**Kick-off: reversible DC motor for an aircraft flap or landing gear actuator**

Our actuator customer needs an electric motor to drive the existing gearbox in both directions. We will build 500 a year.

**Supply and performance**
- 25 V DC on three wires: a relay feeds one wire for each direction, and the third is the common return. The studs are M3.5.
- At 12 A: at least 0.3 N·m and 4,500 rpm within 10%, either way, windings cold or hot.
- Starting torque of at least 1.1 N·m.
- Runs of 30 s in every 5 minutes, at -55 to +70 °C.
- If the actuator jams with the relay on, the motor must survive and recover unaided.
- The actuator holds its own load and allows 150 motor turns of run-on.

**Gearbox interface**
- Register bore 39 mm, 6 mm deep, then a 25 mm opening.
- Four quarter-inch socket-head bolts on a 49.5 mm square, with 12.7 mm washers, driven from the motor side.
- The first wheel is 8 mm wide, centred 16 mm ahead of the mounting face. It needs a seven-tooth pinion: module 0.8, 20°, profile shift +0.6, 7.8 mm over the tips.
- Gearbox grease must stay out of the motor.

**Room and mass**
- Mounting flange no larger than 70 mm square.
- Behind the mounting face: 135 mm long, 95 mm wide and 70 mm high, loose leads aside.
- At most 1.6 kg.

**Service**
- Any electrical contacts that wear must be replaceable with the motor still bolted to the gearbox.

Processes and suppliers are open.

# The design

**What the actuator asks of the motor**

The hardest moment is a start or a jam. I size for a mean stall torque of 1.5 N·m. On the pinion's 2.8 mm pitch radius at 20° that is 1.5 / 0.0028 / cos 20° = 570 N, acting 16 mm ahead of the mounting face. The other cases are 12 A for 30 s, cold at -55 °C, and a jam with the relay left on.

**1. Reversing on three wires**

A permanent-magnet motor reverses only when its supply polarity does, and this relay never swaps polarity. A brushless motor would need electronics. I choose a brushed, two-pole, split-series motor: each supply wire feeds its own field coil, and the two coils magnetise the armature in opposite senses. A series field also strengthens at starting. The price is that one coil always idles.

**2. Armature and speed**

The core is 36 mm across and 40 mm long, with 12 slots. Twelve coils of 14 turns of 0.6 mm wire give 336 conductors. With an estimated 0.6 mWb per pole:
- Torque: 336 × 0.0006 / 2π × 12 A = 0.385 N·m, or about 0.36 after friction.
- Back voltage: 25 - 1.2 (brushes) - 12 × 0.63 Ω = 16.2 V, which gives about 4,800 rpm cold.

Each coil spans five slots and ends on the two bars midway between its sides. That puts the neutral brush line on the poles' axis for both directions.

**3. A body between four bolts**

The bolt axes lie 35.0 mm from the motor's axis, so a 12.7 mm washer leaves a body radius of 28.6 mm at the flange. A straight 56.5 mm case with a 52 mm bore has a 2.25 mm wall. Half the flux through 2.25 × 80 mm would be 1.7 T, where mild steel starts to saturate. I therefore make the case 60 mm outside with a 4 mm wall (1.4 T over its thick 53.5 mm alone), and turn only its first 20 mm down to 56.5. That waist ends 1 mm before the poles. The mild steel poles are solid, since their flux is steady.

**4. Shaft and pinion in one**

The tooth gaps reach down to 4.56 mm diameter, so a separate pinion would have almost no wall round a bore. I cut the teeth in the 16MnCr5 shaft and case-harden them. The gaps are 0.04 mm shallower at the free end, to even the tooth contact as the shaft bends.

The weakest plain section is the 7.6 mm undercut behind the front bearing's seat. Its moment is 570 × 17.5 × 111.5 / 114.5 = 9,700 N·mm, hence 225 MPa. I round it to R0.5, and estimate that it then bears 276 MPa for life. The retaining ring's groove, also 7.6 mm, sees 570 × 14 = 8,000 N·mm, or 185 MPa, at a square corner; its notch factor has to be worked out before release.

**5. Holding the rotor**

The front 608 bearing sees 570 × 132 / 114.5 = 657 N at stall. It locates the shaft, clamped in the flange by a steel ring. The ring's three screws sit at 15.8 mm radius, hidden from the rear by the 36 mm core, so they are driven from the gearbox side.

The rear 607 floats with 0.025 mm of play. Aluminium shrinks more than steel, and at -55 °C about 0.009 mm remains, or 0.004 at the tight limit of the F6 seat. A wave washer preloads both bearings with 15 N.

**6. Brushes that come out sideways**

Brushes reached through the rear cover would make a narrower motor, but changing them would disturb the rear bearing. I put two radial holders at the sides, each with a screwed cap. This takes 82 mm of width.

Each 6 × 8 mm copper-graphite brush slides in a brass sleeve, which ends 1.2 mm from the commutator. The spring has a rate of about 0.25 N/mm and is compressed 13 mm, so it presses with 3.3 N; after 5 mm of wear it gives 2.0 N. A brass disc, clamped on the sleeve by the cap, carries the pigtail's current.

**7. Jam and run-on**

A self-resetting protector in the common lead opens in 5 s at 37 A. There is no brake, since the actuator holds itself.

**Making 500 a year**

- **Flange, brush case, rear cover:** 6061-T6, turned, milled and anodised. Each bearing seat is cut in one chucking with its spigot.
- **Shaft:** turned on centres, knurled, gashed, hobbed, hardened and ground. The pinion is smaller than the front seat, so the bearing passes over it.
- **Laminations:** 40,000 a year in M400-50A justify a progressive die.
- **Commutator:** copper bars sawn from profile, with phenolic moulded round bars, separators and a steel bush. The bush takes the press fit off the phenolic.
- **Field case:** turned from tube, and notched at both ends for the dowels that align poles and brushes.
- **Poles:** milled from bar.
- **Brush holders:** phenolic moulded round the turned and broached sleeves.
- **Insulation:** slot liners, wedges and end insulators cut from aramid paper, the end insulators in two bonded layers; winding tubes rolled from the same paper; commutator separators cut, and brush caps turned, from phenolic laminate.
- **Bought:** bearings, screws, brushes, protector, lugs, terminals, grommet, wire and wave washer. The brush springs are coiled to order.

**Order of assembly**

1. Glue the laminations into a core and press it on the shaft. Add tubes, end insulators and slot liners, then press on the commutator.
2. Wind, solder the risers, wedge, impregnate with class 220 resin, skim and balance.
3. Slip on the clamp ring, then fit both bearings and the retaining ring.
4. Put the rotor in the flange and drive the three face screws.
5. Screw the poles and coils into the case. Lock the holders in the brush case, join the two cases, and wire them through the open rear.
6. Slide this stator over the rotor from the rear. The winding heads could not pass between the brush sleeves.
7. Fit the wave washer, cover and two through bolts, then brushes and caps, nameplate and terminals.

**Check against the brief**

| Target | Verdict |
|---|---|
| Three wires, M3.5 studs | Met: three leads, rings with 3.7 mm holes |
| 0.3 N·m at 12 A | About 0.36 calculated; to be tested |
| 4,500 rpm ±10% | **Missed cold and hot**: at 75 °C, 25 - 1.2 - 12 × 0.77 Ω = 14.6 V gives about 4,300 rpm, but 30 s at 12 A can put 12² × 0.43 × 30 = 1.9 kJ into the armature, 67 K more, and 25 - 1.2 - 12 × 0.88 Ω = 13.2 V gives about 3,900, under the 4,050 floor, which the new core below must cure too; with windings at -55 °C, 25 - 1.2 - 12 × 0.44 Ω = 18.5 V gives about 5,500 rpm, over the 4,950 ceiling. No cheap cure fits this room, so I ask the buyer: are 5,500 rpm at -55 °C, and the longer run-on that follows, acceptable? |
| Start at 1.1 N·m | **Missed hot**: estimated 1.3 at the worst rotor angle with cool windings; at 75 °C the current falls from 37 to about 31 A, which leaves 1.3 × 31 / 37 = 1.09 at best. The core must be longer, with fewer turns of thicker wire, worked out for windings at the end of a hot run and no more than 5,500 rpm cold; this adds run-on and stall torque, and length and mass, of which 13 mm and about 0.2 kg are free; to be tested |
| 30 s in 5 minutes, to +70 °C | **Not met above about 40 °C**, where the protector may open in back-to-back runs; see the insulation below; to be tested |
| -55 °C | **Not met yet**: the rear bearing still floats, but the NBR grommet stiffens below about -40 °C and must be silicone, and the bearings need a grease for -55 °C. The flange squeezes the front one by about 0.019 mm, so its remaining clearance has to be worked out; cold run to be tested |
| Jam | **Not met for repeated jams, nor shown for one at the end of a hot run**: protector and shaft fall short, see below; to be tested |
| 150 turns of run-on | **May be missed cold**: estimated 40 to 110 from rated speed, depending on brush friction, but up to 110 × (5,500 / 4,500)² = 164 from the cold speed, and more with the new core or after a lightly loaded run; part of my question to the buyer, and to be tested |
| Register, opening, bolts | Met: pilot 39 and 5 long in the 6 deep bore, nose 22.7 in 25, four 7.3 holes on 49.5 |
| Pinion | Met: 7 teeth, module 0.8, 20°, +0.6, 7.8 over the tips, 11 to 21 mm ahead for a wheel at 12 to 20 |
| Grease kept out | **Not shown**: shields leave a gap, and there is no face gasket; the new front bearing must have a contact seal, and the face a gasket; to be tested |
| Flange 70 square | Met: 63.5 |
| 135 × 95 × 70 | Met with the present core: 122 long, 82 wide, about 64 high |
| 1.6 kg | Met with the present core: about 1.4 by estimate |
| Contacts replaceable in place | Met, through the side caps |
| 500 a year | The processes chosen suit it; suppliers' capacity is to be confirmed |

**Trade-offs, and what must change**

- **Insulation in a jam.** Five seconds at 37 A puts 37² × 0.43 × 5 = 2.9 kJ into 72 g of armature copper, a rise of about 106 K. From +70 °C that reaches about 176 °C, close to the 180 °C of class H wire and more than card stands for long. The slot liners, wedges, end insulators and the tubes under the winding heads are therefore aramid, and the wire and its resin are class 220. A jam at the end of a run starts 67 K higher, and as much heat would then bring about 243 °C, over even class 220. Hot running still needs a slower protector, which makes a jam hotter; the opening and reset times have to be worked out for both, since with the relay left on the protector recloses on hot windings.
- **Torque peaks.** Stall torque varies with rotor angle and may peak at 2.2 N·m. The undercut would then see 330 MPa, above its life figure, so repeated jams need a fatigue test. At -55 °C the stall current rises to about 53 A and the torque with it, which brings 330 × 53 / 37 = 470 MPa. The shaft must be thicker at the front bearing, and that bearing larger, sized for the new core's cold peak and still clear of the clamp ring's screws; the test must include cold starts.
- **Pinion.** At stall the inner ends of the teeth bear hardest, and hardened teeth hardly bed in. Their bending and contact stresses must be calculated for the cold peak, 2.2 × 53 / 37 = 3.2 N·m with the present core, and again for the new one.
- **End play.** It is about 0.12 mm by estimate, taken up only by the light preload.
- **Bolt access.** The 62 mm brush case leaves 4.0 mm beside each bolt axis, enough for a slim hex key only.

The new core, the thicker front of the shaft with its larger bearing, the slower protector, the seals and the grommet and grease for -55 °C are not in the model yet. They hold up its release, as do the sums still to be worked out above and the buyer's answer on cold speed and run-on.

design.py (build123d, millimetres) builds the pieces and their assembly, and ends with product, the parts list, where each made piece names the folder of its shop programs. Its other words: bodies: what moves as one, the first standing still; joins: how the copies of a body hold; joints: a tree, each at 0 in the pose drawn; flexible: thin and springy; followers: pushed along until they touch; springs: their two ends; cables: drawn only; order: each copy with the way it comes from, and how far; show: about six seconds of the product at work; part_of: the larger machine; yearly: how many are made in a year; spec: the ratings, loads, sizes and flows of such a product. Part 1 of 2:

FILE: design.py
"""Square-flange split-series DC actuator motor: 25 V, 12 A, 4500 rpm.

Pieces on the motor's axis are built along z, which points from the pinion to the rear.
Angles about the axis run clockwise from the right, seen from the pinion.
"""
from math import acos, cos, degrees, pi, radians, sin, tan

from build123d import *


# Flange
FLANGE_W, FLANGE_R = 63.5, 7
MOUNT_PITCH, MOUNT_D = 49.5, 7.3  # for 1/4 inch bolts on AN960-416 washers (12.7)
PILOT_D, NOSE_D, OPENING_D, EDGE = 39, 22.7, 9.8, 0.3
PILOT_H, NOSE_H, PLATE_T, SPIGOT_END = 5, 8, 5, 12  # from the mounting face
FACE_SCREW_D, FACE_SCREW_PITCH, FACE_SCREW_L = 3.5, 0.6, 14  # thread and length
FACE_SCREW_R, FACE_HEAD_D, FACE_CROSS, FACE_SINK_D, FACE_HOLE_D = 15.8, 6.8, 4.2, 7.1, 3.7
THIRDS, FACE_SLANTS = (0, 120, 240), (20, 20, 30)
RETAINER_D, RETAINER_T, RECESS_D, RELIEF_D, RELIEF_H = 38.5, 4, 39, 18.5, 1.8
DOWEL_D, DOWEL_L, DOWEL_IN, DOWEL_R, DOWEL_TURN = 2, 6, 2.5, 27.3, 90
DOWEL_DRILL, NOTCH_W, NOTCH_L = 3.1, 2.2, 4.8  # their seats, and their notches in the field case
BOLT_D, BOLT_L, BOLT_IN, BOLT_R, BOLT_TURNS = 3, 110, 6, 22.5, (90, 270)  # through bolts
BOLT_HEAD_D, BOLT_HEAD_H, BOLT_KEY, BOLT_MOUTH_D = 5.5, 3, 2.5, 4.6  # the mouth leads each tip into its thread
M3_PITCH, M3_CORE, M3_CLEAR, M3_TAP, M3_DRILL = 0.5, 2.5, 3.4, 6.8, 7.7

# Shielded ball bearings 608 and 607 with C3 clearance: bore, inner ring, outside, width, corner
FRONT_BORE, FRONT_RING, FRONT_OD, FRONT_W, FRONT_CORNER = 8, 12.5, 22, 7, 0.3
REAR_BORE, REAR_RING, REAR_OD, REAR_W = 7, 10.8, 19, 6
FRONT_Y, REAR_Y, LEAD_IN = -2, 113, 0.5
REAR_FLOAT = 0.025  # seat F6: the rear bearing still slides in the aluminium at -55 C
CLAMP_GAP = 0.25  # the retainer bears on the narrowest outer ring before it meets the flange
CLIP_GROOVE_D, CLIP_GROOVE_W, CLIP_T, CLIP_OD, CLIP_LUG_R = 7.6, 0.9, 0.8, 10.6, 7  # retaining ring DIN 471

# Shaft with pinion
TEETH, MODULE, SHIFT, PRESSURE_ANGLE, BACKLASH = 7, 0.8, 0.6, 20, 0.06  # meshes with an involute wheel of module 0.8
PINION_D, PINION_EDGE, CENTRE_D, CENTRE_H = 7.8, 0.7, 1.6, 1.4
PINION_Y, PINION_L, HOB_D = -21, 10, 23  # behind their full depth the gaps fade into the shaft on the hob's radius
LEAD_TAPER = 0.04  # the gaps are so much shallower at the free end: the flanks bear evenly when the rated torque bends the shaft
COLLAR_D, CORE_SEAT_D, NECK_D, HUB_BORE, UNDERCUT_W, UNDERCUT_H, TAPER_L = 11.9, 10, 9.8, 9, 1, 0.2, 1.5
UNDERCUT_R = 0.5  # rounds the undercut at the front bearing, where the pinion bends the shaft most
BEARING_FIT, BUSH_FIT, PRESS, SLIP = 0.004, 0.025, 0.04, 0.05  # on the diameter of the inner piece; bearing seats k5, bush seat r6

# At 25 V and 12 A, 336 conductors in 0.6 mWb give 0.36 N m at the pinion, at 4800 rpm cold and 4300 hot; stall 1.5 N m at 37 A.
# Duty is 30 s in 5 minutes, and a protector in the common lead opens on a jam. There is no brake: the actuator must lock itself.
# Armature
CORE_D, SHEET_T, SHEETS, CORE_Y = 36, 0.5, 80, 26
SLOTS, TOOTH_W, SLOT_ROOT_R, SLOT_TOP, SLOT_MOUTH, SLOT_CORNER = 12, 3.4, 1, 16.4, 2, 0.3
INSULATOR_T, LINER_T, LINER_LEG, WEDGE_W, WEDGE_T = 1, 0.25, 5.8, 4.4, 0.5
COIL_SPAN = 5  # slots; a coil ends on the two bars midway between its sides, which puts the neutral brush line on the poles' axis
HEAD_ID, HEAD_OD, HEAD_L, HEAD_ROUND = 14, 31, 11, 4  # winding heads
FRONT_TUBE_BORE, REAR_TUBE_BORE, TUBE_L = 12, 10, 15  # the insulating tubes on which the heads are wound
PUTTY_T, PUTTY_L, PUTTY_ARC, PUTTY_TURNS = 1.5, 5, 30, (70, 200)  # balancing putty; its amount and place differ from rotor to rotor
COMMUTATOR_D, COMMUTATOR_L, COMMUTATOR_Y, BAR_GAP = 24, 25, 82, 0.8
SEPARATOR_W, SEPARATOR_UNDERCUT = 2.5, 0.5
BAR_T, ROOT_H, ROOT_NECK, ROOT_W = 2.8, 1.5, 1.4, 2.2
RISER_D, RISER_L, WIRE_SLOT_W, WIRE_SLOT_H, ARMATURE_WIRE, BUSH_D = 27, 4, 0.7, 1.4, 0.6, 11

# Field
CASE_OD, CASE_ID, CASE_L = 60, 52, 80
WAIST_D, WAIST_L = 56.5, 20  # room for the mounting bolts and their washers
AIR_GAP, POLE_W, POLE_ARC, POLE_KNEE, POLE_TIP_R, POLE_FILLET = 0.35, 18, 104, 19.5, 20, 8.5
POLE_SCREW_D, POLE_SCREW_L, POLE_SCREW_PITCH, POLE_SCREW_R, POLE_TURNS = 4, 10, 24, 29.6, (0, 180)
POLE_HEAD_D, POLE_KEY, POLE_HOLE_D, POLE_CORE = 2.24 * POLE_SCREW_D, 2.5, 4.5, 3.3
COIL_ID, COIL_W, COIL_L, COIL_CORNER = 40, 40, 66, 12
LABEL_L, LABEL_ARC, LABEL_T = 40, 50, 0.5
PROTECTOR_W, PROTECTOR_T, PROTECTOR_L, PROTECTOR_X, PROTECTOR_Y = 6, 3.5, 20, -6, 57

# Brush case and brush gear
REAR_CASE_D, REAR_CASE_ID, REAR_CASE_L, REGISTER_D, REGISTER_H = 62, 51, 36, 58, 6
BRUSH_Y, BRUSH_W, BRUSH_T, BRUSH_L, BRUSH_PLAY, BRUSH_WEAR = 97.5, 8, 6, 14, 0.1, 5
PIP_D, PIP_H, PIGTAIL_D, PIGTAIL_HOLE_D, PIGTAIL_COIL_R, PIGTAIL_TURNS = 4.2, 1, 1.2, 1.3, 1.3, 2
SPRING_D, SPRING_WIRE, SPRING_COILS, SPRING_FREE, SPRING_L = 5.2, 0.4, 8, 22, 9
SLEEVE_D, SLEEVE_GAP, SLEEVE_COLLAR_D, SLEEVE_COLLAR_H, SLEEVE_MOUTH_D, SLEEVE_PROUD, DISC_T = 12, 1.2, 14, 3, 11.2, 1, 1
SLEEVE_FOOT_D, SLEEVE_FOOT_H, SLEEVE_FLAT = 18, 7.3, 8.4  # the foot's flat faces the rear, and carries the terminal screw
LUG_D, LUG_HOLE_D, LUG_T, LUG_L, LUG_BARREL_D, LUG_BARREL_L, LUG_BORE = 6, 3.2, 0.8, 11, 4, 5, 2.3  # cable lug DIN 46234 3-2.5
LUG_SCREW_D, LUG_SCREW_L, LUG_HEAD_D, LUG_HEAD_H, LUG_WASHER_D, LUG_WASHER_T = 3, 5, 5.6, 2.4, 7, 0.5
HOLDER_D, HOLDER_HEAD_D, HOLDER_SEAT, HOLDER_SPOT_D = 20, 22, 30.5, 23
KEY_D, KEY_L, KEY_R, KEY_POCKET_H = 3, 8, 28.2, 1.5  # the set screw that keys and locks each holder
CAP_D, CAP_PITCH, CAP_L, CAP_TAP, CAP_SLOT_W, CAP_SLOT_H = 16, 1, 5, 5.5, 1.5, 1.5
CAP_NOSE_H = 1  # the cap's plain nose clamps the disc while its thread is still clear of the tap's lead
LEAD_TURN, LEAD_HOLE_D, LEAD_SEAT, LEAD_SPOT_D = 288, 11.1, 29.6, 17
GROMMET_BORE, GROMMET_D, GROMMET_LIP, GROMMET_WALL, TIE_W, TIE_T, TIE_HEAD = 6.35, 15.9, 1.6, 4.8, 2.5, 1, 4
COVER_T, COVER_SPIGOT_H, COVER_BOSS_D, COVER_BOSS_H, BOLT_SINK_D = 4, 3, 28, 7, 6.5
WASHER_ID, WASHER_OD, WASHER_T, WASHER_GAP, WASHER_BITE = 15.5, 18.8, 0.2, 1, 0.2

# Leads of AWG 18 wire in sleeving, with insulated ring terminals for M3.5 studs
LEAD_D, TAIL_D, LOOM_D = 1.8, 3, 7
INSULATION_D, INSULATION_L, BARREL_D, BARREL_L = 4.8, 12, 3.6, 6
RING_D, RING_HOLE_D, RING_AT, TONGUE_W, TONGUE_T = 6.6, 3.7, 18.5, 3, 0.8

# Worked out from the sizes above
AXIS_Z = FLANGE_W / 2
ROOT_R, RUN_OUT_Y = MODULE * (TEETH / 2 - 1.25 + SHIFT), PINION_Y + PINION_L
RETAINER_Y = FRONT_Y + FRONT_W
CORE_L = SHEETS * SHEET_T
CORE_MID = CORE_Y + CORE_L / 2
SLOT_Y, SLOT_L = CORE_Y - INSULATOR_T, CORE_L + 2 * INSULATOR_T
HALF_SLOT = 180 / SLOTS
SLOT_CENTRE = (TOOTH_W / 2 + SLOT_ROOT_R) / sin(radians(HALF_SLOT))
SEPARATOR_R = COMMUTATOR_D / 2 - SEPARATOR_UNDERCUT - SEPARATOR_W / 2
POLE_BORE_R = CORE_D / 2 + AIR_GAP
POLE_SCREW_ZS = (-POLE_SCREW_PITCH / 2, POLE_SCREW_PITCH / 2)
REAR_CASE_Y = PLATE_T + CASE_L - REGISTER_H
COVER_Y = REAR_CASE_Y + REAR_CASE_L
BOLT_Y = SPIGOT_END - BOLT_IN + BOLT_L
SHAFT_END = REAR_Y + REAR_W
POCKET_H = SHAFT_END + WASHER_GAP - COVER_Y
BRUSH_Z = BRUSH_Y - REAR_CASE_Y
SLEEVE_R = COMMUTATOR_D / 2 + SLEEVE_GAP
SPRING_R = COMMUTATOR_D / 2 + BRUSH_L
DISC_R = SPRING_R + SPRING_L
SLEEVE_L = DISC_R - SLEEVE_R
LUG_R, LUG_Y = SLEEVE_R + SLEEVE_FOOT_H / 2, BRUSH_Y + SLEEVE_FLAT
CAP_R = DISC_R + DISC_T
TIE_R = LEAD_SEAT - GROMMET_WALL - GROMMET_LIP - TIE_W
HOLDER_H, HOLDER_IN = CAP_R + CAP_L - HOLDER_SEAT, HOLDER_SEAT - SLEEVE_R - SLEEVE_FOOT_H
HOLDER_FLOOR = DISC_R - SLEEVE_PROUD - HOLDER_SEAT
SHAFT_STEPS = {  # diameter, from, to
    "pinion": (PINION_D, PINION_Y, RUN_OUT_Y),
    "lead": (FRONT_BORE - SLIP, RUN_OUT_Y, FRONT_Y - CLIP_GROOVE_W),
    "clip groove": (CLIP_GROOVE_D, FRONT_Y - CLIP_GROOVE_W, FRONT_Y),
    "front seat": (FRONT_BORE + BEARING_FIT, FRONT_Y, RETAINER_Y - UNDERCUT_W),
    "front undercut": (FRONT_BORE - 2 * UNDERCUT_H, RETAINER_Y - UNDERCUT_W, RETAINER_Y),
    "collar": (COLLAR_D, RETAINER_Y, CORE_Y),
    "core knurl": (CORE_SEAT_D + PRESS, CORE_Y, CORE_Y + CORE_L),
    "neck": (NECK_D, CORE_Y + CORE_L, COMMUTATOR_Y),
    "bush undercut": (HUB_BORE - 2 * UNDERCUT_H, COMMUTATOR_Y, COMMUTATOR_Y + UNDERCUT_W),
    "bush seat": (HUB_BORE + BUSH_FIT, COMMUTATOR_Y + UNDERCUT_W, COMMUTATOR_Y + COMMUTATOR_L),
    "rear collar": (HUB_BORE - 0.2, COMMUTATOR_Y + COMMUTATOR_L, REAR_Y),
    "rear undercut": (REAR_BORE - 2 * UNDERCUT_H, REAR_Y, REAR_Y + UNDERCUT_W),
    "rear seat": (REAR_BORE + BEARING_FIT, REAR_Y + UNDERCUT_W, SHAFT_END),
}

UP = (Align.CENTER, Align.CENTER, Align.MIN)
DOWN = (Align.CENTER, Align.CENTER, Align.MAX)


def polar(r, angle):
    return r * cos(radians(angle)), r * sin(radians(angle))


def radial(z, turn, r):
    """A place r from the axis whose z points outward."""
    return Rot(0, 0, turn) * Pos(r, 0, z) * Rot(0, 90, 0)


def make_ring(bore, outside, length):
    """The bearing rings and shaft tubes, and the lug washer and brush spring at their fitted lengths."""
    with BuildPart() as ring:
        Cylinder(outside / 2, length, align=UP)
        Hole(bore / 2)
    return ring.part


def make_front_inner_ring():
    """The corner of its bore clears the round undercut of the shaft."""
    with BuildPart() as ring:
        add(make_ring(FRONT_BORE, FRONT_RING, FRONT_W))
        fillet(ring.edges().filter_by(GeomType.CIRCLE).group_by(SortBy.RADIUS)[0], FRONT_CORNER)
    return ring.part


def make_flange():
    with BuildPart() as flange:
        with BuildSketch():
            RectangleRounded(FLANGE_W, FLANGE_W, FLANGE_R)
        extrude(amount=PLATE_T)
        chamfer(flange.edges().group_by(Axis.Z)[0], EDGE)
        for diameter, height in ((PILOT_D, PILOT_H), (NOSE_D, NOSE_H)):
            Cylinder(diameter / 2, height, align=DOWN)
            chamfer(flange.edges().group_by(Axis.Z)[0], EDGE)
        Cylinder((CASE_ID - SLIP) / 2, SPIGOT_END, align=UP)
        chamfer(flange.edges().group_by(Axis.Z)[-1], EDGE)
        Hole(OPENING_D / 2)
        for diameter, floor in ((RECESS_D, RETAINER_Y - CLAMP_GAP), (FRONT_OD, FRONT_Y), (RELIEF_D, FRONT_Y - RELIEF_H)):
            with Locations((0, 0, floor)):
                Cylinder(diameter / 2, SPIGOT_END - floor, align=UP, mode=Mode.SUBTRACT)
        chamfer(flange.edges().filter_by(GeomType.CIRCLE).filter_by(lambda edge: edge.radius == FRONT_OD / 2).sort_by(Axis.Z)[-1], LEAD_IN)
        with GridLocations(MOUNT_PITCH, MOUNT_PITCH, 2, 2):
            Hole(MOUNT_D / 2)
        with Locations(Pos(0, 0, -PILOT_H) * Rot(180, 0, 0)), PolarLocations(FACE_SCREW_R, 3):
            CounterSinkHole(FACE_HOLE_D / 2, FACE_SINK_D / 2, counter_sink_angle=90)
        with Locations(*[(*polar(BOLT_R, turn), SPIGOT_END) for turn in BOLT_TURNS]):
            Cylinder(BOLT_D / 2, M3_TAP, align=DOWN, mode=Mode.SUBTRACT)
            Cylinder(M3_CORE / 2, M3_DRILL, align=DOWN, mode=Mode.SUBTRACT)
            Cone(0, BOLT_MOUTH_D / 2, BOLT_MOUTH_D / 2, align=DOWN, mode=Mode.SUBTRACT)
        with Locations((*polar(DOWEL_R, DOWEL_TURN), PLATE_T)):
            Cylinder(DOWEL_D / 2, DOWEL_DRILL, align=DOWN, mode=Mode.SUBTRACT)
    return flange.part


def make_retainer():
    with BuildPart() as retainer:
        Cylinder(RETAINER_D / 2, RETAINER_T, align=UP)
        Hole(RELIEF_D / 2)
        with PolarLocations(FACE_SCREW_R, 3):
            Hole(FACE_SCREW_D / 2)
    return retainer.part


def flank(r):
    """The point of a tooth flank at radius r, beside the gap that lies on +x."""
    alpha = radians(PRESSURE_ANGLE)
    roll = acos(min(1, MODULE * TEETH / 2 * cos(alpha) / r))
    gap = (pi / 2 - 2 * SHIFT * tan(alpha) + BACKLASH / MODULE) / TEETH
    return polar(r, degrees(gap + tan(roll) - roll - tan(alpha) + alpha))


def make_shaft():
    """Its origin lies in the plane of the mounting face."""
    base, tip = MODULE * TEETH / 2 * cos(radians(PRESSURE_ANGLE)), FRONT_BORE / 2
    with BuildPart() as gap:
        with BuildSketch(Plane.XY.offset(RUN_OUT_Y)) as section:
            with BuildLine():
                Polyline((ROOT_R, 0), (ROOT_R, 0.25), flank(ROOT_R + 0.25), flank(base))
                ThreePointArc(flank(base), flank((base + tip) / 2), flank(tip))
                Line(flank(tip), (FRONT_BORE, 0))
                mirror(about=Plane.XZ)
            make_face()
        revolve(section.sketch.face(), Axis((ROOT_R + HOB_D / 2, 0, RUN_OUT_Y), (0, 1, 0)), 40)
        extrude(section.sketch.face(), PINION_L + 1, dir=(LEAD_TAPER, 0, -PINION_L))
    with BuildPart() as shaft:
        for diameter, start, end in SHAFT_STEPS.values():
            with Locations((0, 0, start)):
                Cylinder(diameter / 2, end - start, align=UP)
        fillet(shaft.edges().filter_by_position(Axis.Z, RETAINER_Y - UNDERCUT_H, RETAINER_Y + UNDERCUT_H).sort_by(SortBy.RADIUS)[0], UNDERCUT_R)
        with Locations((0, 0, RETAINER_Y - UNDERCUT_W)):
            Torus(FRONT_BORE / 2 - UNDERCUT_H + UNDERCUT_R, UNDERCUT_R, mode=Mode.SUBTRACT)
        with Locations((0, 0, CORE_Y + CORE_L)):
            Cone((CORE_SEAT_D + PRESS) / 2, NECK_D / 2, TAPER_L, align=UP)
        chamfer(shaft.edges().group_by(Axis.Z)[0], PINION_EDGE)
        chamfer(shaft.edges().group_by(Axis.Z)[-1], LEAD_IN)
        with Locations((0, 0, PINION_Y), Pos(0, 0, SHAFT_END) * Rot(180, 0, 0)):
            Cone(CENTRE_D / 2, 0, CENTRE_H, align=UP, mode=Mode.SUBTRACT)
        with PolarLocations(0, TEETH):
            add(gap.part, mode=Mode.SUBTRACT)
    return shaft.part


def slot_section(inset=0, top=SLOT_TOP):
    """A round-bottomed slot on +x between parallel teeth, narrowed by inset and cut off at top."""
    r = SLOT_ROOT_R - inset
    x, y = polar(r, 90 + HALF_SLOT)
    half = y + (top - SLOT_CENTRE - x) * tan(radians(HALF_SLOT))
    with BuildSketch() as slot:
        with BuildLine():
            Polyline((SLOT_CENTRE + x, -y), (top, -half), (top, half), (SLOT_CENTRE + x, y))
            ThreePointArc((SLOT_CENTRE + x, y), (SLOT_CENTRE - r, 0), (SLOT_CENTRE + x, -y))
        make_face()
    return slot.sketch


def slot_punch():
    with BuildSketch() as slot:
        add(slot_section())
        fillet(slot.vertices().group_by(Axis.X)[-1], SLOT_CORNER)
        with Locations((CORE_D / 2, 0)):
            Rectangle(2 * (CORE_D / 2 - SLOT_TOP) + 1, SLOT_MOUTH)
    return slot.sketch


def make_lamination(thickness=SHEET_T, bore=CORE_SEAT_D):
    with BuildPart() as lamination:
        with BuildSketch():
            Circle(CORE_D / 2)
            Circle(bore / 2, mode=Mode.SUBTRACT)
            with PolarLocations(0, SLOTS):
                add(slot_punch(), mode=Mode.SUBTRACT)
        extrude(amount=thickness)
    return lamination.part


def make_end_insulator():
    """It sits on the shaft tube, so that the two overlap and the core bears on the steel collar."""
    return make_lamination(INSULATOR_T, HEAD_ID)


def make_front_tube():
    return make_ring(FRONT_TUBE_BORE, HEAD_ID, TUBE_L)


def make_rear_tube():
    return make_ring(REAR_TUBE_BORE, HEAD_ID, TUBE_L)


def make_slot_liner():
    """Its origin lies on the axis of its fold."""
    with BuildPart() as liner:
        with BuildSketch():
            with BuildLine():
                fold = CenterArc((0, 0), SLOT_ROOT_R - LINER_T / 2, 90 + HALF_SLOT, 180 - 2 * HALF_SLOT)
                PolarLine(fold @ 0, LINER_LEG, HALF_SLOT)
                PolarLine(fold @ 1, LINER_LEG, -HALF_SLOT)
            trace(line_width=LINER_T)
        extrude(amount=SLOT_L, dir=(0, 0, 1))
    return liner.part


def make_slot_wedge():
    with BuildPart() as wedge:
        Box(SLOT_L, WEDGE_W, WEDGE_T, align=UP)
    return wedge.part

def make_armature_winding():
    """Twelve lap coils as one body: their sides in the slots, two heads, and the pairs of ends that lie in the risers."""
    with BuildPart() as winding:
        with BuildSketch(Plane.XZ) as heads:
            with Locations(*[((HEAD_ID + HEAD_OD) / 4, z) for z in (-HEAD_L / 2, SLOT_L + HEAD_L / 2)]):
                Rectangle((HEAD_OD - HEAD_ID) / 2, HEAD_L)
            corners = heads.vertices().group_by(Axis.Y)
            fillet(corners[0] + corners[-1], HEAD_ROUND)
        revolve(axis=Axis.Z)
        with BuildSketch(), PolarLocations(0, SLOTS):
            add(slot_section(LINER_T, SLOT_TOP - WEDGE_T))
        extrude(amount=SLOT_L)
        with BuildSketch(Plane.XY.offset(SLOT_L)), PolarLocations(RISER_D / 2 - WIRE_SLOT_H + ARMATURE_WIRE, SLOTS):
            SlotOverall(2 * ARMATURE_WIRE, ARMATURE_WIRE)
        extrude(amount=COMMUTATOR_Y + RISER_L - SLOT_Y - SLOT_L)
    return winding.part


def make_balance_putty():
    with BuildPart() as putty:
        with BuildSketch(Plane.XZ) as dab, Locations(((HEAD_OD + PUTTY_T) / 2, 0)):
            Rectangle(PUTTY_T, PUTTY_L)
            fillet(dab.vertices().group_by(Axis.X)[-1], 1)
        revolve(axis=Axis.Z, revolution_arc=PUTTY_ARC)
    return putty.part


def bar_section():
    """A commutator bar on +x at the height of its riser, with its dovetail root."""
    apex = BAR_GAP / 2 / sin(radians(HALF_SLOT))
    inner = COMMUTATOR_D / 2 - BAR_T
    half = [(inner - ROOT_H, ROOT_W / 2), (inner, ROOT_NECK / 2)]
    half += [(x, (x - apex) * tan(radians(HALF_SLOT))) for x in (inner, COMMUTATOR_D)]
    with BuildSketch() as bar:
        Polygon(*[(x, -y) for x, y in half], *half[::-1], align=None)
        Circle(RISER_D / 2, mode=Mode.INTERSECT)
    return bar.sketch

def make_commutator_bar():
    with BuildPart() as bar:
        extrude(bar_section(), amount=COMMUTATOR_L)
        with BuildSketch(Plane.XY.offset(RISER_L)):
            Circle(RISER_D)
            Circle(COMMUTATOR_D / 2, mode=Mode.SUBTRACT)
        extrude(amount=COMMUTATOR_L, mode=Mode.SUBTRACT)
        with Locations((RISER_D / 2, 0)):
            Box(2 * WIRE_SLOT_H, WIRE_SLOT_W, RISER_L, align=UP, mode=Mode.SUBTRACT)
    return bar.part


def make_separator():
    with BuildPart() as separator:
        Box(SEPARATOR_W, COMMUTATOR_L, BAR_GAP, align=UP)
    return separator.part


def make_commutator_bush():
    """Knurled and moulded into the hub, it takes the press fit off the phenolic."""
    with BuildPart() as bush:
        Cylinder(BUSH_D / 2, COMMUTATOR_L, align=UP)
        Hole(HUB_BORE / 2)
        chamfer(bush.edges().filter_by(GeomType.CIRCLE).group_by(SortBy.RADIUS)[0].sort_by(Axis.Z)[0], EDGE / 2)
    return bush.part


def make_commutator_hub():
    with BuildPart() as hub:
        with BuildSketch():
            RegularPolygon(COMMUTATOR_D / 2 - BAR_T, SLOTS, major_radius=False, rotation=HALF_SLOT)
            Circle(BUSH_D / 2, mode=Mode.SUBTRACT)
            with PolarLocations(0, SLOTS):
                add(bar_section(), mode=Mode.SUBTRACT)
            with PolarLocations(SEPARATOR_R, SLOTS, HALF_SLOT):
                Rectangle(SEPARATOR_W, BAR_GAP, mode=Mode.SUBTRACT)
        extrude(amount=COMMUTATOR_L)
    return hub.part


def make_field_case():
    with BuildPart() as case:
        Cylinder(WAIST_D / 2, CASE_L, align=UP)
        with Locations((0, 0, WAIST_L)):
            Cylinder((REGISTER_D - SLIP) / 2, CASE_L - WAIST_L, align=UP)
            Cylinder(CASE_OD / 2, CASE_L - WAIST_L - REGISTER_H - LEAD_IN, align=UP)
        Hole(CASE_ID / 2)
        rims = case.edges().filter_by(GeomType.CIRCLE).group_by(Axis.Z)
        chamfer(rims[0] + rims[-1], EDGE)
        with Locations(*[radial(CORE_MID - PLATE_T + z, turn, POLE_SCREW_R) for turn in POLE_TURNS for z in POLE_SCREW_ZS]):
            CounterSinkHole(POLE_HOLE_D / 2, POLE_HEAD_D / 2, depth=6, counter_sink_angle=90)
            Cone(POLE_HEAD_D / 2, POLE_HEAD_D / 2 + 1, 1, align=UP, mode=Mode.SUBTRACT)
        with BuildSketch(*[Plane(radial(z, DOWEL_TURN, 0)) for z in (0, CASE_L)]):
            SlotOverall(2 * NOTCH_L, NOTCH_W)
        extrude(amount=CASE_OD, mode=Mode.SUBTRACT)
    return case.part


def pole_section():
    """A pole on +x: its back fits the case, and its tips spread over the armature."""
    half = [(0, 0), polar(POLE_TIP_R, POLE_ARC / 2), (POLE_KNEE, POLE_W / 2), (CASE_OD / 2, POLE_W / 2)]
    with BuildSketch() as pole:
        Polygon(*[(x, -y) for x, y in half], *half[:0:-1], align=None)
        fillet(pole.vertices().group_by(Axis.X)[2], POLE_FILLET)
        Circle(CASE_ID / 2, mode=Mode.INTERSECT)
        Circle(POLE_BORE_R, mode=Mode.SUBTRACT)
    return pole.sketch


def make_pole():
    with BuildPart() as pole:  # solid in place of a riveted stack, since its flux is steady
        extrude(pole_section(), amount=CORE_L / 2, both=True)
        with Locations(*[radial(z, 0, CASE_ID / 2) for z in POLE_SCREW_ZS]):
            Hole(POLE_SCREW_D / 2)
    return pole.part


def make_field_coil():
    """Wound on a former, taped, and pressed to the curve of the case."""
    with BuildPart() as coil:
        Cylinder(CASE_ID / 2, COIL_L)
        Hole(COIL_ID / 2)
        with BuildSketch(Plane.YZ):
            RectangleRounded(COIL_W, COIL_L, COIL_CORNER)
        extrude(amount=CASE_ID, mode=Mode.INTERSECT)
        extrude(offset(pole_section(), 0.05, mode=Mode.PRIVATE), amount=CORE_L / 2 + 0.05, both=True, mode=Mode.SUBTRACT)
    return coil.part


def make_protector():
    with BuildPart() as protector:
        with BuildSketch():
            RectangleRounded(PROTECTOR_W, PROTECTOR_T, 1)
        extrude(amount=PROTECTOR_L / 2, both=True)
    return protector.part


def make_nameplate():
    with BuildPart() as plate:
        with BuildSketch(Plane.XZ), Locations(((CASE_OD + LABEL_T) / 2, 0)):
            Rectangle(LABEL_T, LABEL_L)
        revolve(axis=Axis.Z, revolution_arc=LABEL_ARC)
    return plate.part


def make_brush_case():
    """Open at the rear, where the leads are joined and tied before the armature goes in."""
    with BuildPart() as case:
        Cylinder(REAR_CASE_D / 2, REAR_CASE_L, align=UP)
        Hole(REAR_CASE_ID / 2)
        Cylinder(REGISTER_D / 2, REGISTER_H, align=UP, mode=Mode.SUBTRACT)
        rims = case.edges().filter_by(GeomType.CIRCLE).group_by(Axis.Z)
        chamfer(rims[0] + rims[-1], EDGE)
        ports = [(turn, HOLDER_SEAT, HOLDER_D, HOLDER_SPOT_D) for turn in POLE_TURNS]
        for turn, seat, diameter, spot in ports + [(LEAD_TURN, LEAD_SEAT, LEAD_HOLE_D, LEAD_SPOT_D)]:
            with Locations(radial(BRUSH_Z, turn, seat)):
                Cylinder(diameter / 2, HOLDER_IN, align=DOWN, mode=Mode.SUBTRACT)
                Cylinder(spot / 2, HOLDER_H, align=UP, mode=Mode.SUBTRACT)
        with Locations(*[(*polar(KEY_R, turn), BRUSH_Z) for turn in POLE_TURNS]):
            Cylinder(KEY_D / 2, REAR_CASE_L, align=UP, mode=Mode.SUBTRACT)
        with Locations((*polar(DOWEL_R, DOWEL_TURN), REGISTER_H)):
            Cylinder(DOWEL_D / 2, DOWEL_DRILL, align=UP, mode=Mode.SUBTRACT)
    return case.part


def make_rear_cover():
    """The end shield: its spigot centres it in the brush case, and its pocket takes the wave washer and the rear bearing."""
    with BuildPart() as cover:
        Cylinder((REAR_CASE_ID - SLIP) / 2, COVER_SPIGOT_H, align=DOWN)
        chamfer(cover.edges().group_by(Axis.Z)[0], EDGE)
        for diameter, height in ((REAR_CASE_D, COVER_T), (COVER_BOSS_D, COVER_BOSS_H)):
            Cylinder(diameter / 2, height, align=UP)
            chamfer(cover.edges().group_by(Axis.Z)[-1], EDGE)
        with Locations((0, 0, -COVER_SPIGOT_H)):
            Cylinder((REAR_OD + REAR_FLOAT) / 2, COVER_SPIGOT_H + POCKET_H, align=UP, mode=Mode.SUBTRACT)
        chamfer(cover.edges().group_by(Axis.Z)[0].sort_by(SortBy.RADIUS)[0], LEAD_IN)
        with Locations(*[(*polar(BOLT_R, turn), COVER_T) for turn in BOLT_TURNS]):
            CounterBoreHole(M3_CLEAR / 2, BOLT_SINK_D / 2, COVER_Y + COVER_T - BOLT_Y)
    return cover.part


def make_brush_holder():
    """Moulded round its sleeve; its origin lies on the shoulder that seats on the brush case."""
    with BuildPart() as holder:
        Cylinder(HOLDER_HEAD_D / 2, HOLDER_H, align=UP)
        Cylinder((HOLDER_D - SLIP) / 2, HOLDER_IN, align=DOWN)
        ends = holder.edges().filter_by(GeomType.CIRCLE).group_by(Axis.Z)
        chamfer(ends[0] + ends[-1], EDGE)
        Hole(SLEEVE_D / 2)
        with Locations((0, 0, DISC_R - HOLDER_SEAT)):
            Cylinder(SLEEVE_COLLAR_D / 2, SLEEVE_COLLAR_H, align=DOWN, mode=Mode.SUBTRACT)
        with Locations((0, 0, HOLDER_H)):
            Cylinder((CAP_D - CAP_PITCH) / 2, HOLDER_H - HOLDER_FLOOR, align=DOWN, mode=Mode.SUBTRACT)
            Cylinder(CAP_D / 2, CAP_TAP, align=DOWN, mode=Mode.SUBTRACT)
        with Locations(radial(KEY_R - HOLDER_SEAT, 180, HOLDER_D / 2 - KEY_POCKET_H)):
            Cylinder(M3_CLEAR / 2, 2 * KEY_POCKET_H, align=UP, mode=Mode.SUBTRACT)
    return holder.part


def make_brush_sleeve():
    """The flat on its foot sets the brush way in line with the holder's pocket; a funnel leads the brush in."""
    with BuildPart() as sleeve:
        Cylinder(SLEEVE_FOOT_D / 2, SLEEVE_FOOT_H, align=UP)
        split(bisect_by=Plane.YZ.offset(-SLEEVE_FLAT))
        Cylinder(SLEEVE_D / 2, SLEEVE_L, align=UP)
        with Locations((0, 0, SLEEVE_L)):
            Cylinder(SLEEVE_COLLAR_D / 2, SLEEVE_COLLAR_H, align=DOWN)
            Cone(0, SLEEVE_MOUTH_D / 2, SLEEVE_MOUTH_D / 2, align=DOWN, mode=Mode.SUBTRACT)
        Box(BRUSH_W + BRUSH_PLAY, BRUSH_T + BRUSH_PLAY, SLEEVE_L, align=UP, mode=Mode.SUBTRACT)
        with Locations(radial(LUG_R - SLEEVE_R, 180, 0)):
            Cylinder(LUG_SCREW_D / 2, SLEEVE_FLAT, align=UP, mode=Mode.SUBTRACT)
    return sleeve.part


def make_lug():
    """Its eye lies on the origin, and its barrel along y."""
    with BuildPart() as lug:
        with BuildSketch():
            Circle(LUG_D / 2)
            Rectangle(LUG_BARREL_D - 1, LUG_L, align=(Align.CENTER, Align.MIN))
            Circle(LUG_HOLE_D / 2, mode=Mode.SUBTRACT)
        extrude(amount=LUG_T)
        with Locations(Pos(0, LUG_L, LUG_BARREL_D / 2) * Rot(90, 0, 0)):
            Cylinder(LUG_BARREL_D / 2, LUG_BARREL_L, align=UP)
            Cylinder(LUG_BORE / 2, LUG_BARREL_L, align=UP, mode=Mode.SUBTRACT)
    return lug.part


def make_brush():
    """Its origin lies on the motor's axis, so that its face is bedded to the commutator."""
    with BuildPart() as brush:
        Box(BRUSH_W, BRUSH_T, SPRING_R, align=UP)
        Cylinder(PIP_D / 2, SPRING_R + PIP_H, align=UP)
        Cylinder(COMMUTATOR_D / 2, BRUSH_W, rotation=(0, 90, 0), mode=Mode.SUBTRACT)
    return brush.part


def make_contact_disc():
    """The pip seats the spring, and the pigtail is soldered into its hole."""
    with BuildPart() as disc:
        Cylinder(SLEEVE_COLLAR_D / 2, DISC_T, align=UP)
        Cylinder(PIP_D / 2, PIP_H, align=DOWN)
        Hole(PIGTAIL_HOLE_D / 2)
    return disc.part


def make_brush_cap():
    with BuildPart() as cap:
        with Locations((0, 0, CAP_NOSE_H)):
            Cylinder(CAP_D / 2, CAP_L - CAP_NOSE_H, align=UP)
        chamfer(cap.edges().filter_by(GeomType.CIRCLE), 0.6 * CAP_PITCH)
        Cylinder(SLEEVE_COLLAR_D / 2, CAP_NOSE_H, align=UP)
        with Locations((0, 0, CAP_L)):
            Box(CAP_D, CAP_SLOT_W, CAP_SLOT_H, align=DOWN, mode=Mode.SUBTRACT)
    return cap.part


def make_grommet():
    with BuildPart() as grommet:
        with Locations((0, 0, 0), (0, 0, -GROMMET_WALL - GROMMET_LIP)):
            Cylinder(GROMMET_D / 2, GROMMET_LIP, align=UP)
        Cylinder(LEAD_HOLE_D / 2, GROMMET_WALL, align=DOWN)
        ends = grommet.edges().filter_by(GeomType.CIRCLE).group_by(Axis.Z)
        fillet(ends[0] + ends[-1], 1)
        Hole(GROMMET_BORE / 2)
    return grommet.part


def make_cable_tie():
    """Drawn tight round the leads behind the grommet, it takes a pull off their inner ends."""
    with BuildPart() as tie:
        Cylinder(GROMMET_BORE / 2 + TIE_T, TIE_W, align=UP)
        with Locations((-(GROMMET_BORE + TIE_HEAD) / 2, 0)):
            Box(TIE_HEAD, TIE_HEAD, TIE_W, align=UP)
        Hole(GROMMET_BORE / 2)
    return tie.part


def make_retaining_ring():
    with BuildPart() as ring:
        with BuildSketch():
            Circle(CLIP_OD / 2)
            Rectangle(CLIP_LUG_R - 0.5, 5.4, align=(Align.MIN, Align.CENTER))
            Circle(CLIP_GROOVE_D / 2, mode=Mode.SUBTRACT)
            Rectangle(CLIP_LUG_R, 1, align=(Align.MIN, Align.CENTER), mode=Mode.SUBTRACT)
            with Locations(polar(CLIP_OD / 2, 17), polar(CLIP_OD / 2, -17)):
                Circle(0.6, mode=Mode.SUBTRACT)
        extrude(amount=CLIP_T)
    return ring.part


def make_wave_washer():
    """Three waves, drawn a little higher than the gap in which it presses."""
    height = WASHER_GAP + WASHER_BITE - WASHER_T
    with BuildPart() as washer:
        rims = [Edge.make_spline([Vector(*polar(d / 2, a), height * cos(radians(1.5 * a)) ** 2) for a in range(0, 360, 15)], periodic=True)
                for d in (WASHER_ID, WASHER_OD)]
        extrude(Face.make_surface_from_curves(*rims), amount=WASHER_T, dir=(0, 0, 1))
    return washer.part


def cross_recess(width):
    with BuildPart() as recess:
        Cone(0.15 * width, width / 2, width / 2, align=DOWN)
        with BuildSketch():
            Rectangle(width, width / 4)
            Rectangle(width / 4, width)
            Rectangle(width / 2, width / 2, rotation=45)
        extrude(amount=-width, mode=Mode.INTERSECT)
    return recess.part


def make_face_screw():
    with BuildPart() as screw:
        Cone(FACE_SCREW_D / 2, FACE_HEAD_D / 2, (FACE_HEAD_D - FACE_SCREW_D) / 2, align=DOWN)
        Cylinder(FACE_SCREW_D / 2, FACE_SCREW_L, align=DOWN)
        add(cross_recess(FACE_CROSS), mode=Mode.SUBTRACT)
    return screw.part


def make_pole_screw():
    with BuildPart() as screw:
        Cone(POLE_SCREW_D / 2, POLE_HEAD_D / 2, (POLE_HEAD_D - POLE_SCREW_D) / 2, align=DOWN)
        Cylinder(POLE_SCREW_D / 2, POLE_SCREW_L, align=DOWN)
        with BuildSketch():
            RegularPolygon(POLE_KEY / 2, 6, major_radius=False)
        extrude(amount=-0.6 * POLE_KEY, mode=Mode.SUBTRACT)
    return screw.part


def make_lug_screw():
    with BuildPart() as screw:
        Cylinder(LUG_HEAD_D / 2, LUG_HEAD_H, align=UP)
        fillet(screw.edges().group_by(Axis.Z)[-1], LUG_HEAD_H / 2)
        Cylinder(LUG_SCREW_D / 2, LUG_SCREW_L, align=DOWN)
        with Locations((0, 0, LUG_HEAD_H)):
            add(cross_recess(LUG_SCREW_D), mode=Mode.SUBTRACT)
    return screw.part


def make_pin(d, length, align):
    """The dowels and the set screws."""
    with BuildPart() as pin:
        Cylinder(d / 2, length, align=align)
        chamfer(pin.edges().filter_by(GeomType.CIRCLE), 0.1 * d)
    return pin.part


def make_through_bolt():
    with BuildPart() as bolt:
        Cylinder(BOLT_HEAD_D / 2, BOLT_HEAD_H, align=UP)
        Cylinder(BOLT_D / 2, BOLT_L, align=DOWN)
        ends = bolt.edges().group_by(Axis.Z)
        chamfer(ends[0] + ends[-1], EDGE)
        with BuildSketch(Plane.XY.offset(BOLT_HEAD_H)):
            RegularPolygon(BOLT_KEY / 2, 6, major_radius=False)
        extrude(amount=-0.6 * BOLT_KEY, mode=Mode.SUBTRACT)
    return bolt.part


def make_ring_terminal():
    """The lead enters at the origin, along z."""
    with BuildPart() as terminal:
        with BuildSketch(Plane.XZ) as tongue:
            with Locations((0, RING_AT)):
                Circle(RING_D / 2)
                Rectangle(TONGUE_W, RING_AT - INSULATION_L + 1, align=(Align.CENTER, Align.MAX))
                fillet(tongue.vertices().group_by(Axis.Y)[1], 2)
                Circle(RING_HOLE_D / 2, mode=Mode.SUBTRACT)
        extrude(amount=TONGUE_T / 2, both=True)
        with Locations((0, 0, INSULATION_L - 0.5)):
            Cylinder(BARREL_D / 2, BARREL_L, align=DOWN)
        Cylinder(BARREL_D / 4, INSULATION_L - 1.5, align=UP, mode=Mode.SUBTRACT)
    return terminal.part


def make_terminal_insulation():
    with BuildPart() as insulation:
        Cylinder(INSULATION_D / 2 - 0.2, INSULATION_L, align=UP)
        Cylinder(INSULATION_D / 2, INSULATION_L - BARREL_L - 1, align=UP)
        Hole(BARREL_D / 2)
        fillet(insulation.edges().filter_by(GeomType.CIRCLE).group_by(SortBy.RADIUS)[-1], 0.15)
    return insulation.part


def station(y, turn=0):
    """A place on the motor's axis, y behind the mounting face."""
    return Pos(0, y, AXIS_Z) * Rot(-90, 0, 0) * Rot(0, 0, turn)


def around(y, turn, r):
    return station(0) * radial(y, turn, r)


def point(y, turn=0, r=0):
    return list(around(y, turn, r).position)


SLOT_TURNS = [2 * HALF_SLOT * k for k in range(SLOTS)]
SEPARATOR_PLACES = [Rot(0, 0, turn + HALF_SLOT) * Pos(SEPARATOR_R, BAR_GAP / 2, COMMUTATOR_L / 2) * Rot(90, 0, 0) for turn in SLOT_TURNS]
FACE_SCREW_PLACES = [station(-PILOT_H + (FACE_SINK_D - FACE_HEAD_D) / 2, turn) * Pos(FACE_SCREW_R, 0) * Rot(180, 0, slant)
                     for turn, slant in zip(THIRDS, FACE_SLANTS)]
LUG_PLACES = [station(LUG_Y, turn) * Pos(LUG_R, 0) for turn in POLE_TURNS]
PROTECTOR_PLACE = station(PROTECTOR_Y) * Pos(PROTECTOR_X, -(COIL_W + PROTECTOR_T) / 2)

LOOM = [point(BRUSH_Y, LEAD_TURN, TIE_R - 0.5), point(BRUSH_Y, LEAD_TURN, LEAD_SEAT + GROMMET_LIP),
        (9, 96, 70), (9, 91, 75.5), (12.5, 82, 78.5), (18, 68, 79.5), (22.5, 54, 75.5), (27.5, 41, 65)]
WRAP = [LOOM[-1], (30, 35, 57), (32.5, 28, 48), (34, 25, 43.5)]
SHORT_TAIL = [(38, 21, 34), (39.5, 15, 27.5), (41.5, 9, 24.5)]

LONG_TAIL = [(37, 20, 35), (38, 16, 22), (38, 14, 10), (39.5, 20, 3), (43.5, 34, 7.5), (50.5, 46, 14.5), (50, 55, 17.5),
             (45.5, 60, 16.5), (38, 66, 11), (35, 76, 5), (40, 76, 4), (43, 66, 8)]
SPLICE = [(45, 56, 34), (48, 56, 40.5), (46.5, 54, 47.5), (45.5, 52, 53)]
GREEN_TAIL = [(36.5, 32, 33), (38.5, 38, 17), (39.5, 42, 6), (40, 50, 8), (41, 55, 23), *SPLICE, (42, 48, 53.5), (37, 45, 50), (33, 50, 48)]
# Each terminal: its lead, the way it points, and the way its tongue lies
TERMINALS = [(SHORT_TAIL, (13, -9, -8.5), (0, 1, -1.2)), (LONG_TAIL, (4, -16, 6.5), (1, 0, 0)), (GREEN_TAIL, (0, 1, 0), (0, 0, 1))]
TERMINAL_PLACES = [Plane(tail[-1], z_dir=way, x_dir=Vector(way).cross(Vector(flat).cross(Vector(way)))).location for tail, way, flat in TERMINALS]

if __name__ == "__main__":
    lamination, insulator, liner, wedge = make_lamination(), make_end_insulator(), make_slot_liner(), make_slot_wedge()
    bar, separator, pole, coil = make_commutator_bar(), make_separator(), make_pole(), make_field_coil()
    holder, sleeve, brush = make_brush_holder(), make_brush_sleeve(), make_brush()
    disc, cap, terminal, insulation = make_contact_disc(), make_brush_cap(), make_ring_terminal(), make_terminal_insulation()
    spring = make_ring(SPRING_D - 2 * SPRING_WIRE, SPRING_D, SPRING_L)
    face_screw, pole_screw, lug_screw = make_face_screw(), make_pole_screw(), make_lug_screw()
    bolt, key, dowel = make_through_bolt(), make_pin(KEY_D, KEY_L, DOWN), make_pin(DOWEL_D, DOWEL_L, UP)
    lug, lug_washer, putty = make_lug(), make_ring(LUG_HOLE_D, LUG_WASHER_D, LUG_WASHER_T), make_balance_putty()

    assembly = Compound(children=[
        station(0) * make_flange(),  # Flange-1
        *[place * face_screw for place in FACE_SCREW_PLACES],  # Face screw
        station(RETAINER_Y) * make_retainer(),  # Retainer-1
        *[station(y, DOWEL_TURN) * Pos(DOWEL_R, 0) * dowel for y in (PLATE_T - DOWEL_IN, PLATE_T + CASE_L + DOWEL_IN - DOWEL_L)],  # Dowel
        station(FRONT_Y - CLIP_T) * make_retaining_ring(),  # Retaining ring-1
        station(FRONT_Y) * make_front_inner_ring(),  # Front inner ring-1
        station(FRONT_Y) * make_ring(FRONT_RING + 0.5, FRONT_OD, FRONT_W),  # Front outer ring-1
        station(REAR_Y) * make_ring(REAR_BORE, REAR_RING, REAR_W),  # Rear inner ring-1
        station(REAR_Y) * make_ring(REAR_RING + 0.5, REAR_OD, REAR_W),  # Rear outer ring-1
        station(0, 180) * make_shaft(),  # Shaft-1
        *[station(CORE_Y + SHEET_T * k) * lamination for k in range(SHEETS)],  # Lamination
        station(CORE_Y - TUBE_L) * make_front_tube(),  # Front tube-1
        station(CORE_Y + CORE_L) * make_rear_tube(),  # Rear tube-1
        *[station(y) * insulator for y in (SLOT_Y, CORE_Y + CORE_L)],  # End insulator
        *[station(SLOT_Y, turn) * Pos(SLOT_CENTRE, 0) * liner for turn in SLOT_TURNS],  # Slot liner
        *[around(CORE_MID, turn, SLOT_TOP - WEDGE_T) * wedge for turn in SLOT_TURNS],  # Slot wedge
        station(SLOT_Y) * make_armature_winding(),  # Armature winding-1
        *[station(CORE_MID + end * (SLOT_L + HEAD_L - HEAD_ROUND) / 2, turn) * putty for end, turn in zip((-1, 1), PUTTY_TURNS)],  # Balance putty
        station(COMMUTATOR_Y) * make_commutator_bush(),  # Commutator bush-1
        station(COMMUTATOR_Y) * make_commutator_hub(),  # Commutator hub-1
        *[station(COMMUTATOR_Y, turn) * bar for turn in SLOT_TURNS],  # Commutator bar
        *[station(COMMUTATOR_Y) * place * separator for place in SEPARATOR_PLACES],  # Separator
        station(PLATE_T) * make_field_case(),  # Field case-1
        *[station(CORE_MID, turn) * pole for turn in POLE_TURNS],  # Pole
        *[station(CORE_MID, turn) * coil for turn in POLE_TURNS],  # Field coil
        PROTECTOR_PLACE * make_protector(),  # Protector-1
        *[around(CORE_MID + z, turn, POLE_SCREW_R) * pole_screw for turn in POLE_TURNS for z in POLE_SCREW_ZS],  # Pole screw
        station(CORE_MID, 270 - LABEL_ARC / 2) * make_nameplate(),  # Nameplate-1
        station(REAR_CASE_Y) * make_brush_case(),  # Brush case-1
        *[station(BOLT_Y, turn) * Pos(BOLT_R, 0) * bolt for turn in BOLT_TURNS],  # Through bolt
        station(SHAFT_END) * make_wave_washer(),  # Wave washer-1
        station(COVER_Y) * make_rear_cover(),  # Rear cover-1
        *[around(BRUSH_Y, turn, HOLDER_SEAT) * holder for turn in POLE_TURNS],  # Brush holder
        *[station(BRUSH_Y + HOLDER_D / 2 - KEY_POCKET_H + KEY_L, turn) * Pos(KEY_R, 0) * key for turn in POLE_TURNS],  # Set screw
        *[around(BRUSH_Y, turn, SLEEVE_R) * sleeve for turn in POLE_TURNS],  # Brush sleeve
        *[place * lug for place in LUG_PLACES],  # Lug
        *[place * Pos(0, 0, LUG_T) * lug_washer for place in LUG_PLACES],  # Lug washer
        *[place * Pos(0, 0, LUG_T + LUG_WASHER_T) * lug_screw for place in LUG_PLACES],  # Lug screw
        *[around(BRUSH_Y, turn, 0) * brush for turn in POLE_TURNS],  # Brush
        *[around(BRUSH_Y, turn, SPRING_R) * spring for turn in POLE_TURNS],  # Brush spring
        *[around(BRUSH_Y, turn, DISC_R) * disc for turn in POLE_TURNS],  # Contact disc
        *[around(BRUSH_Y, turn, CAP_R) * cap for turn in POLE_TURNS],  # Brush cap
        around(BRUSH_Y, LEAD_TURN, LEAD_SEAT) * make_grommet(),  # Grommet-1
        around(BRUSH_Y, LEAD_TURN, TIE_R) * make_cable_tie(),  # Cable tie-1
        *[place * terminal for place in TERMINAL_PLACES],  # Ring terminal
        *[place * insulation for place in TERMINAL_PLACES],  # Terminal insulation
    ])


def copies(name, count):
    return [f"{name}-{k + 1}" for k in range(count)]


def made(name, material, finish, **more):
    return {name: {"folder": name.lower().replace(" ", "_"), "material": material, "finish": finish, **more}}


def cable(d, finish, points, body="frame"):
    """A smooth run through the points, from the given body to the frame."""
    at = [Vector(*p) for p in points]
    ways = [(b - a).normalized() for a, b in zip(at[:1] + at, at[1:] + at[-1:])]
    return {"d": d, "finish": finish, "through": [["frame" if k else body, list(p), list(way)] for k, (p, way) in enumerate(zip(at, ways))]}


def lead(finish, inside, terminal):
    """From its inner end through the grommet and the sleeve into the barrel of its terminal."""
    barrel = (TERMINAL_PLACES[terminal] * Pos(0, 0, INSULATION_L - 1.5)).position
    return cable(LEAD_D, finish, [*inside, point(BRUSH_Y, LEAD_TURN, TIE_R - 2), *LOOM, *WRAP[1:], *TERMINALS[terminal][0], barrel])


def to_lug(k):
    """The last two points of a lead that is crimped in lug k."""
    return [(LUG_PLACES[k] * Pos(0, y, LUG_BARREL_D / 2)).position for y in (LUG_L + 1, LUG_L - LUG_BARREL_L)]


def from_protector(x):
    """The first two points of one of its leads."""
    return [(PROTECTOR_PLACE * Pos(x, 0, PROTECTOR_L / 2 + z)).position for z in (0, 12)]


def pigtail(turn):
    """Twisted into a coil inside the spring, it is long enough to let the disc spring out over a worn brush."""
    steps, room = 6 * PIGTAIL_TURNS, SPRING_L - 2 * PIP_H
    return [(around(BRUSH_Y, turn, SPRING_R + PIP_H + room * k / steps) * Pos(*polar(PIGTAIL_COIL_R * (0 < k < steps), 60 * k))).position for k in range(steps + 1)]


def put(names, way=None, travel=None, **more):
    return {"put": [names] if isinstance(names, str) else names, **({"from": list(way), "travel": travel} if way else {}), **more}


FRONT, REAR, TOP, SIDES = (0, -1, 0), (0, 1, 0), (0, 0, 1), ((1, 0, 0), (-1, 0, 0))
COIL_END, LACE_R, WIRE_R = CORE_MID + COIL_L / 2, 19, (COIL_ID + CASE_ID) / 4
LAMINATIONS, BARS = copies("Lamination", SHEETS), copies("Commutator bar", SLOTS)
LINERS, WEDGES, SEPARATORS = copies("Slot liner", SLOTS), copies("Slot wedge", SLOTS), copies("Separator", SLOTS)
YELLOW, GREEN = "#dc9c1c plastic", "#2fae54 plastic"

product = {
    "name": "Square-flange DC actuator motor",
    "yearly": 500,
    "part_of": "aircraft flap or landing gear actuator",
    "pieces": {
        **made("Flange", "aluminium 6061-T6", "#b9b09a aluminium"),
        **made("Retainer", "mild steel S235", "zinc steel"),
        **made("Shaft", "case-hardening steel 16MnCr5", "blackened steel"),
        **made("Lamination", "electrical steel M400-50A", "steel"),
        **made("End insulator", "aramid paper", "#e6dcc0 plastic"),
        **made("Front tube", "aramid paper", "#e6dcc0 plastic"),
        **made("Rear tube", "aramid paper", "#e6dcc0 plastic"),
        **made("Slot liner", "aramid paper", "#e6dcc0 plastic"),
        **made("Slot wedge", "aramid paper", "#e6dcc0 plastic"),
        **made("Commutator bush", "free-cutting steel 11SMnPb30", "steel"),
        **made("Commutator hub", "bakelite", "#3a2418 plastic"),
        **made("Commutator bar", "copper", "copper"),
        **made("Separator", "phenolic laminate", "#a08a5a plastic"),
        **made("Field case", "mild steel S235", "black paint"),
        **made("Pole", "mild steel S235", "steel"),
        **made("Nameplate", "aluminium 1050-H14", "aluminium"),
        **made("Brush case", "aluminium 6061-T6", "#b9b09a aluminium"),
        **made("Rear cover", "aluminium 6061-T6", "#b9b09a aluminium"),
        **made("Brush holder", "bakelite", "#3a2418 plastic",
               threads=[{"male": False, "d": CAP_D, "pitch": CAP_PITCH, "from": [0, 0, HOLDER_H], "to": [0, 0, HOLDER_H - CAP_TAP]}]),
        **made("Brush sleeve", "brass C360", "brass"),
        **made("Brush spring", "stainless steel 304", "stainless steel"),
        **made("Contact disc", "brass C360", "brass"),
        **made("Brush cap", "phenolic laminate", "#3a2418 plastic",
               threads=[{"male": True, "d": CAP_D, "pitch": CAP_PITCH, "from": [0, 0, CAP_NOSE_H], "to": [0, 0, CAP_L]}]),
        "Face screw": {"bought": "countersunk cross-recessed screw M3.5x14", "material": "stainless steel 304", "finish": "#858087 steel",
                       "threads": [{"male": True, "d": FACE_SCREW_D, "pitch": FACE_SCREW_PITCH, "from": [0, 0, -2], "to": [0, 0, -FACE_SCREW_L]}]},
        "Pole screw": {"bought": "ISO10642 M4x10"},
        "Through bolt": {"bought": f"motor through bolt M3x{BOLT_L} with socket head, class 8.8", "material": "bolt steel 23MnB4", "finish": "zinc steel",
                         "threads": [{"male": True, "d": BOLT_D, "pitch": M3_PITCH, "from": [0, 0, 3 * BOLT_IN - BOLT_L], "to": [0, 0, -BOLT_L]}]},
        "Set screw": {"bought": f"ISO4026 M3x{KEY_L}"},
        "Lug": {"bought": "crimp cable lug DIN 46234 3-2.5, tinned", "material": "copper", "finish": "zinc steel", "grams": 0.6},
        "Lug washer": {"bought": "DIN137 M3"},
        "Lug screw": {"bought": f"ISO7045 M3x{LUG_SCREW_L}"},
        "Protector": {"bought": "self-resetting thermal motor protector 28 V DC, opens at 150 C, in 5 s at 37 A and 25 s at 17 A",
                      "material": "steel", "finish": "#e6dcc0 plastic", "grams": 2},
        "Balance putty": {"bought": "epoxy balancing putty", "material": "epoxy", "finish": "#3c5a8c plastic", "grams": 0.15},
        "Retaining ring": {"bought": "retaining ring DIN 471 8 x 0.8", "material": "spring steel", "finish": "blackened steel", "grams": 0.2, "flexible": True},
        "Dowel": {"bought": "ISO2338 2x6"},
        # The bearings are ordered with two shields against brush dust and gearbox grease, and with C3 clearance
        "Front inner ring": {"bought": "BEARING 608", "variant": "2Z/C3"},
        "Front outer ring": {"bought": "BEARING 608", "variant": "2Z/C3"},
        "Rear inner ring": {"bought": "BEARING 607", "variant": "2Z/C3"},
        "Rear outer ring": {"bought": "BEARING 607", "variant": "2Z/C3"},
        "Wave washer": {"bought": "wave spring washer 15.5 x 18.8, free height 1.8, 15 N at 1.0", "material": "spring steel", "finish": "steel", "grams": 0.2, "flexible": True},
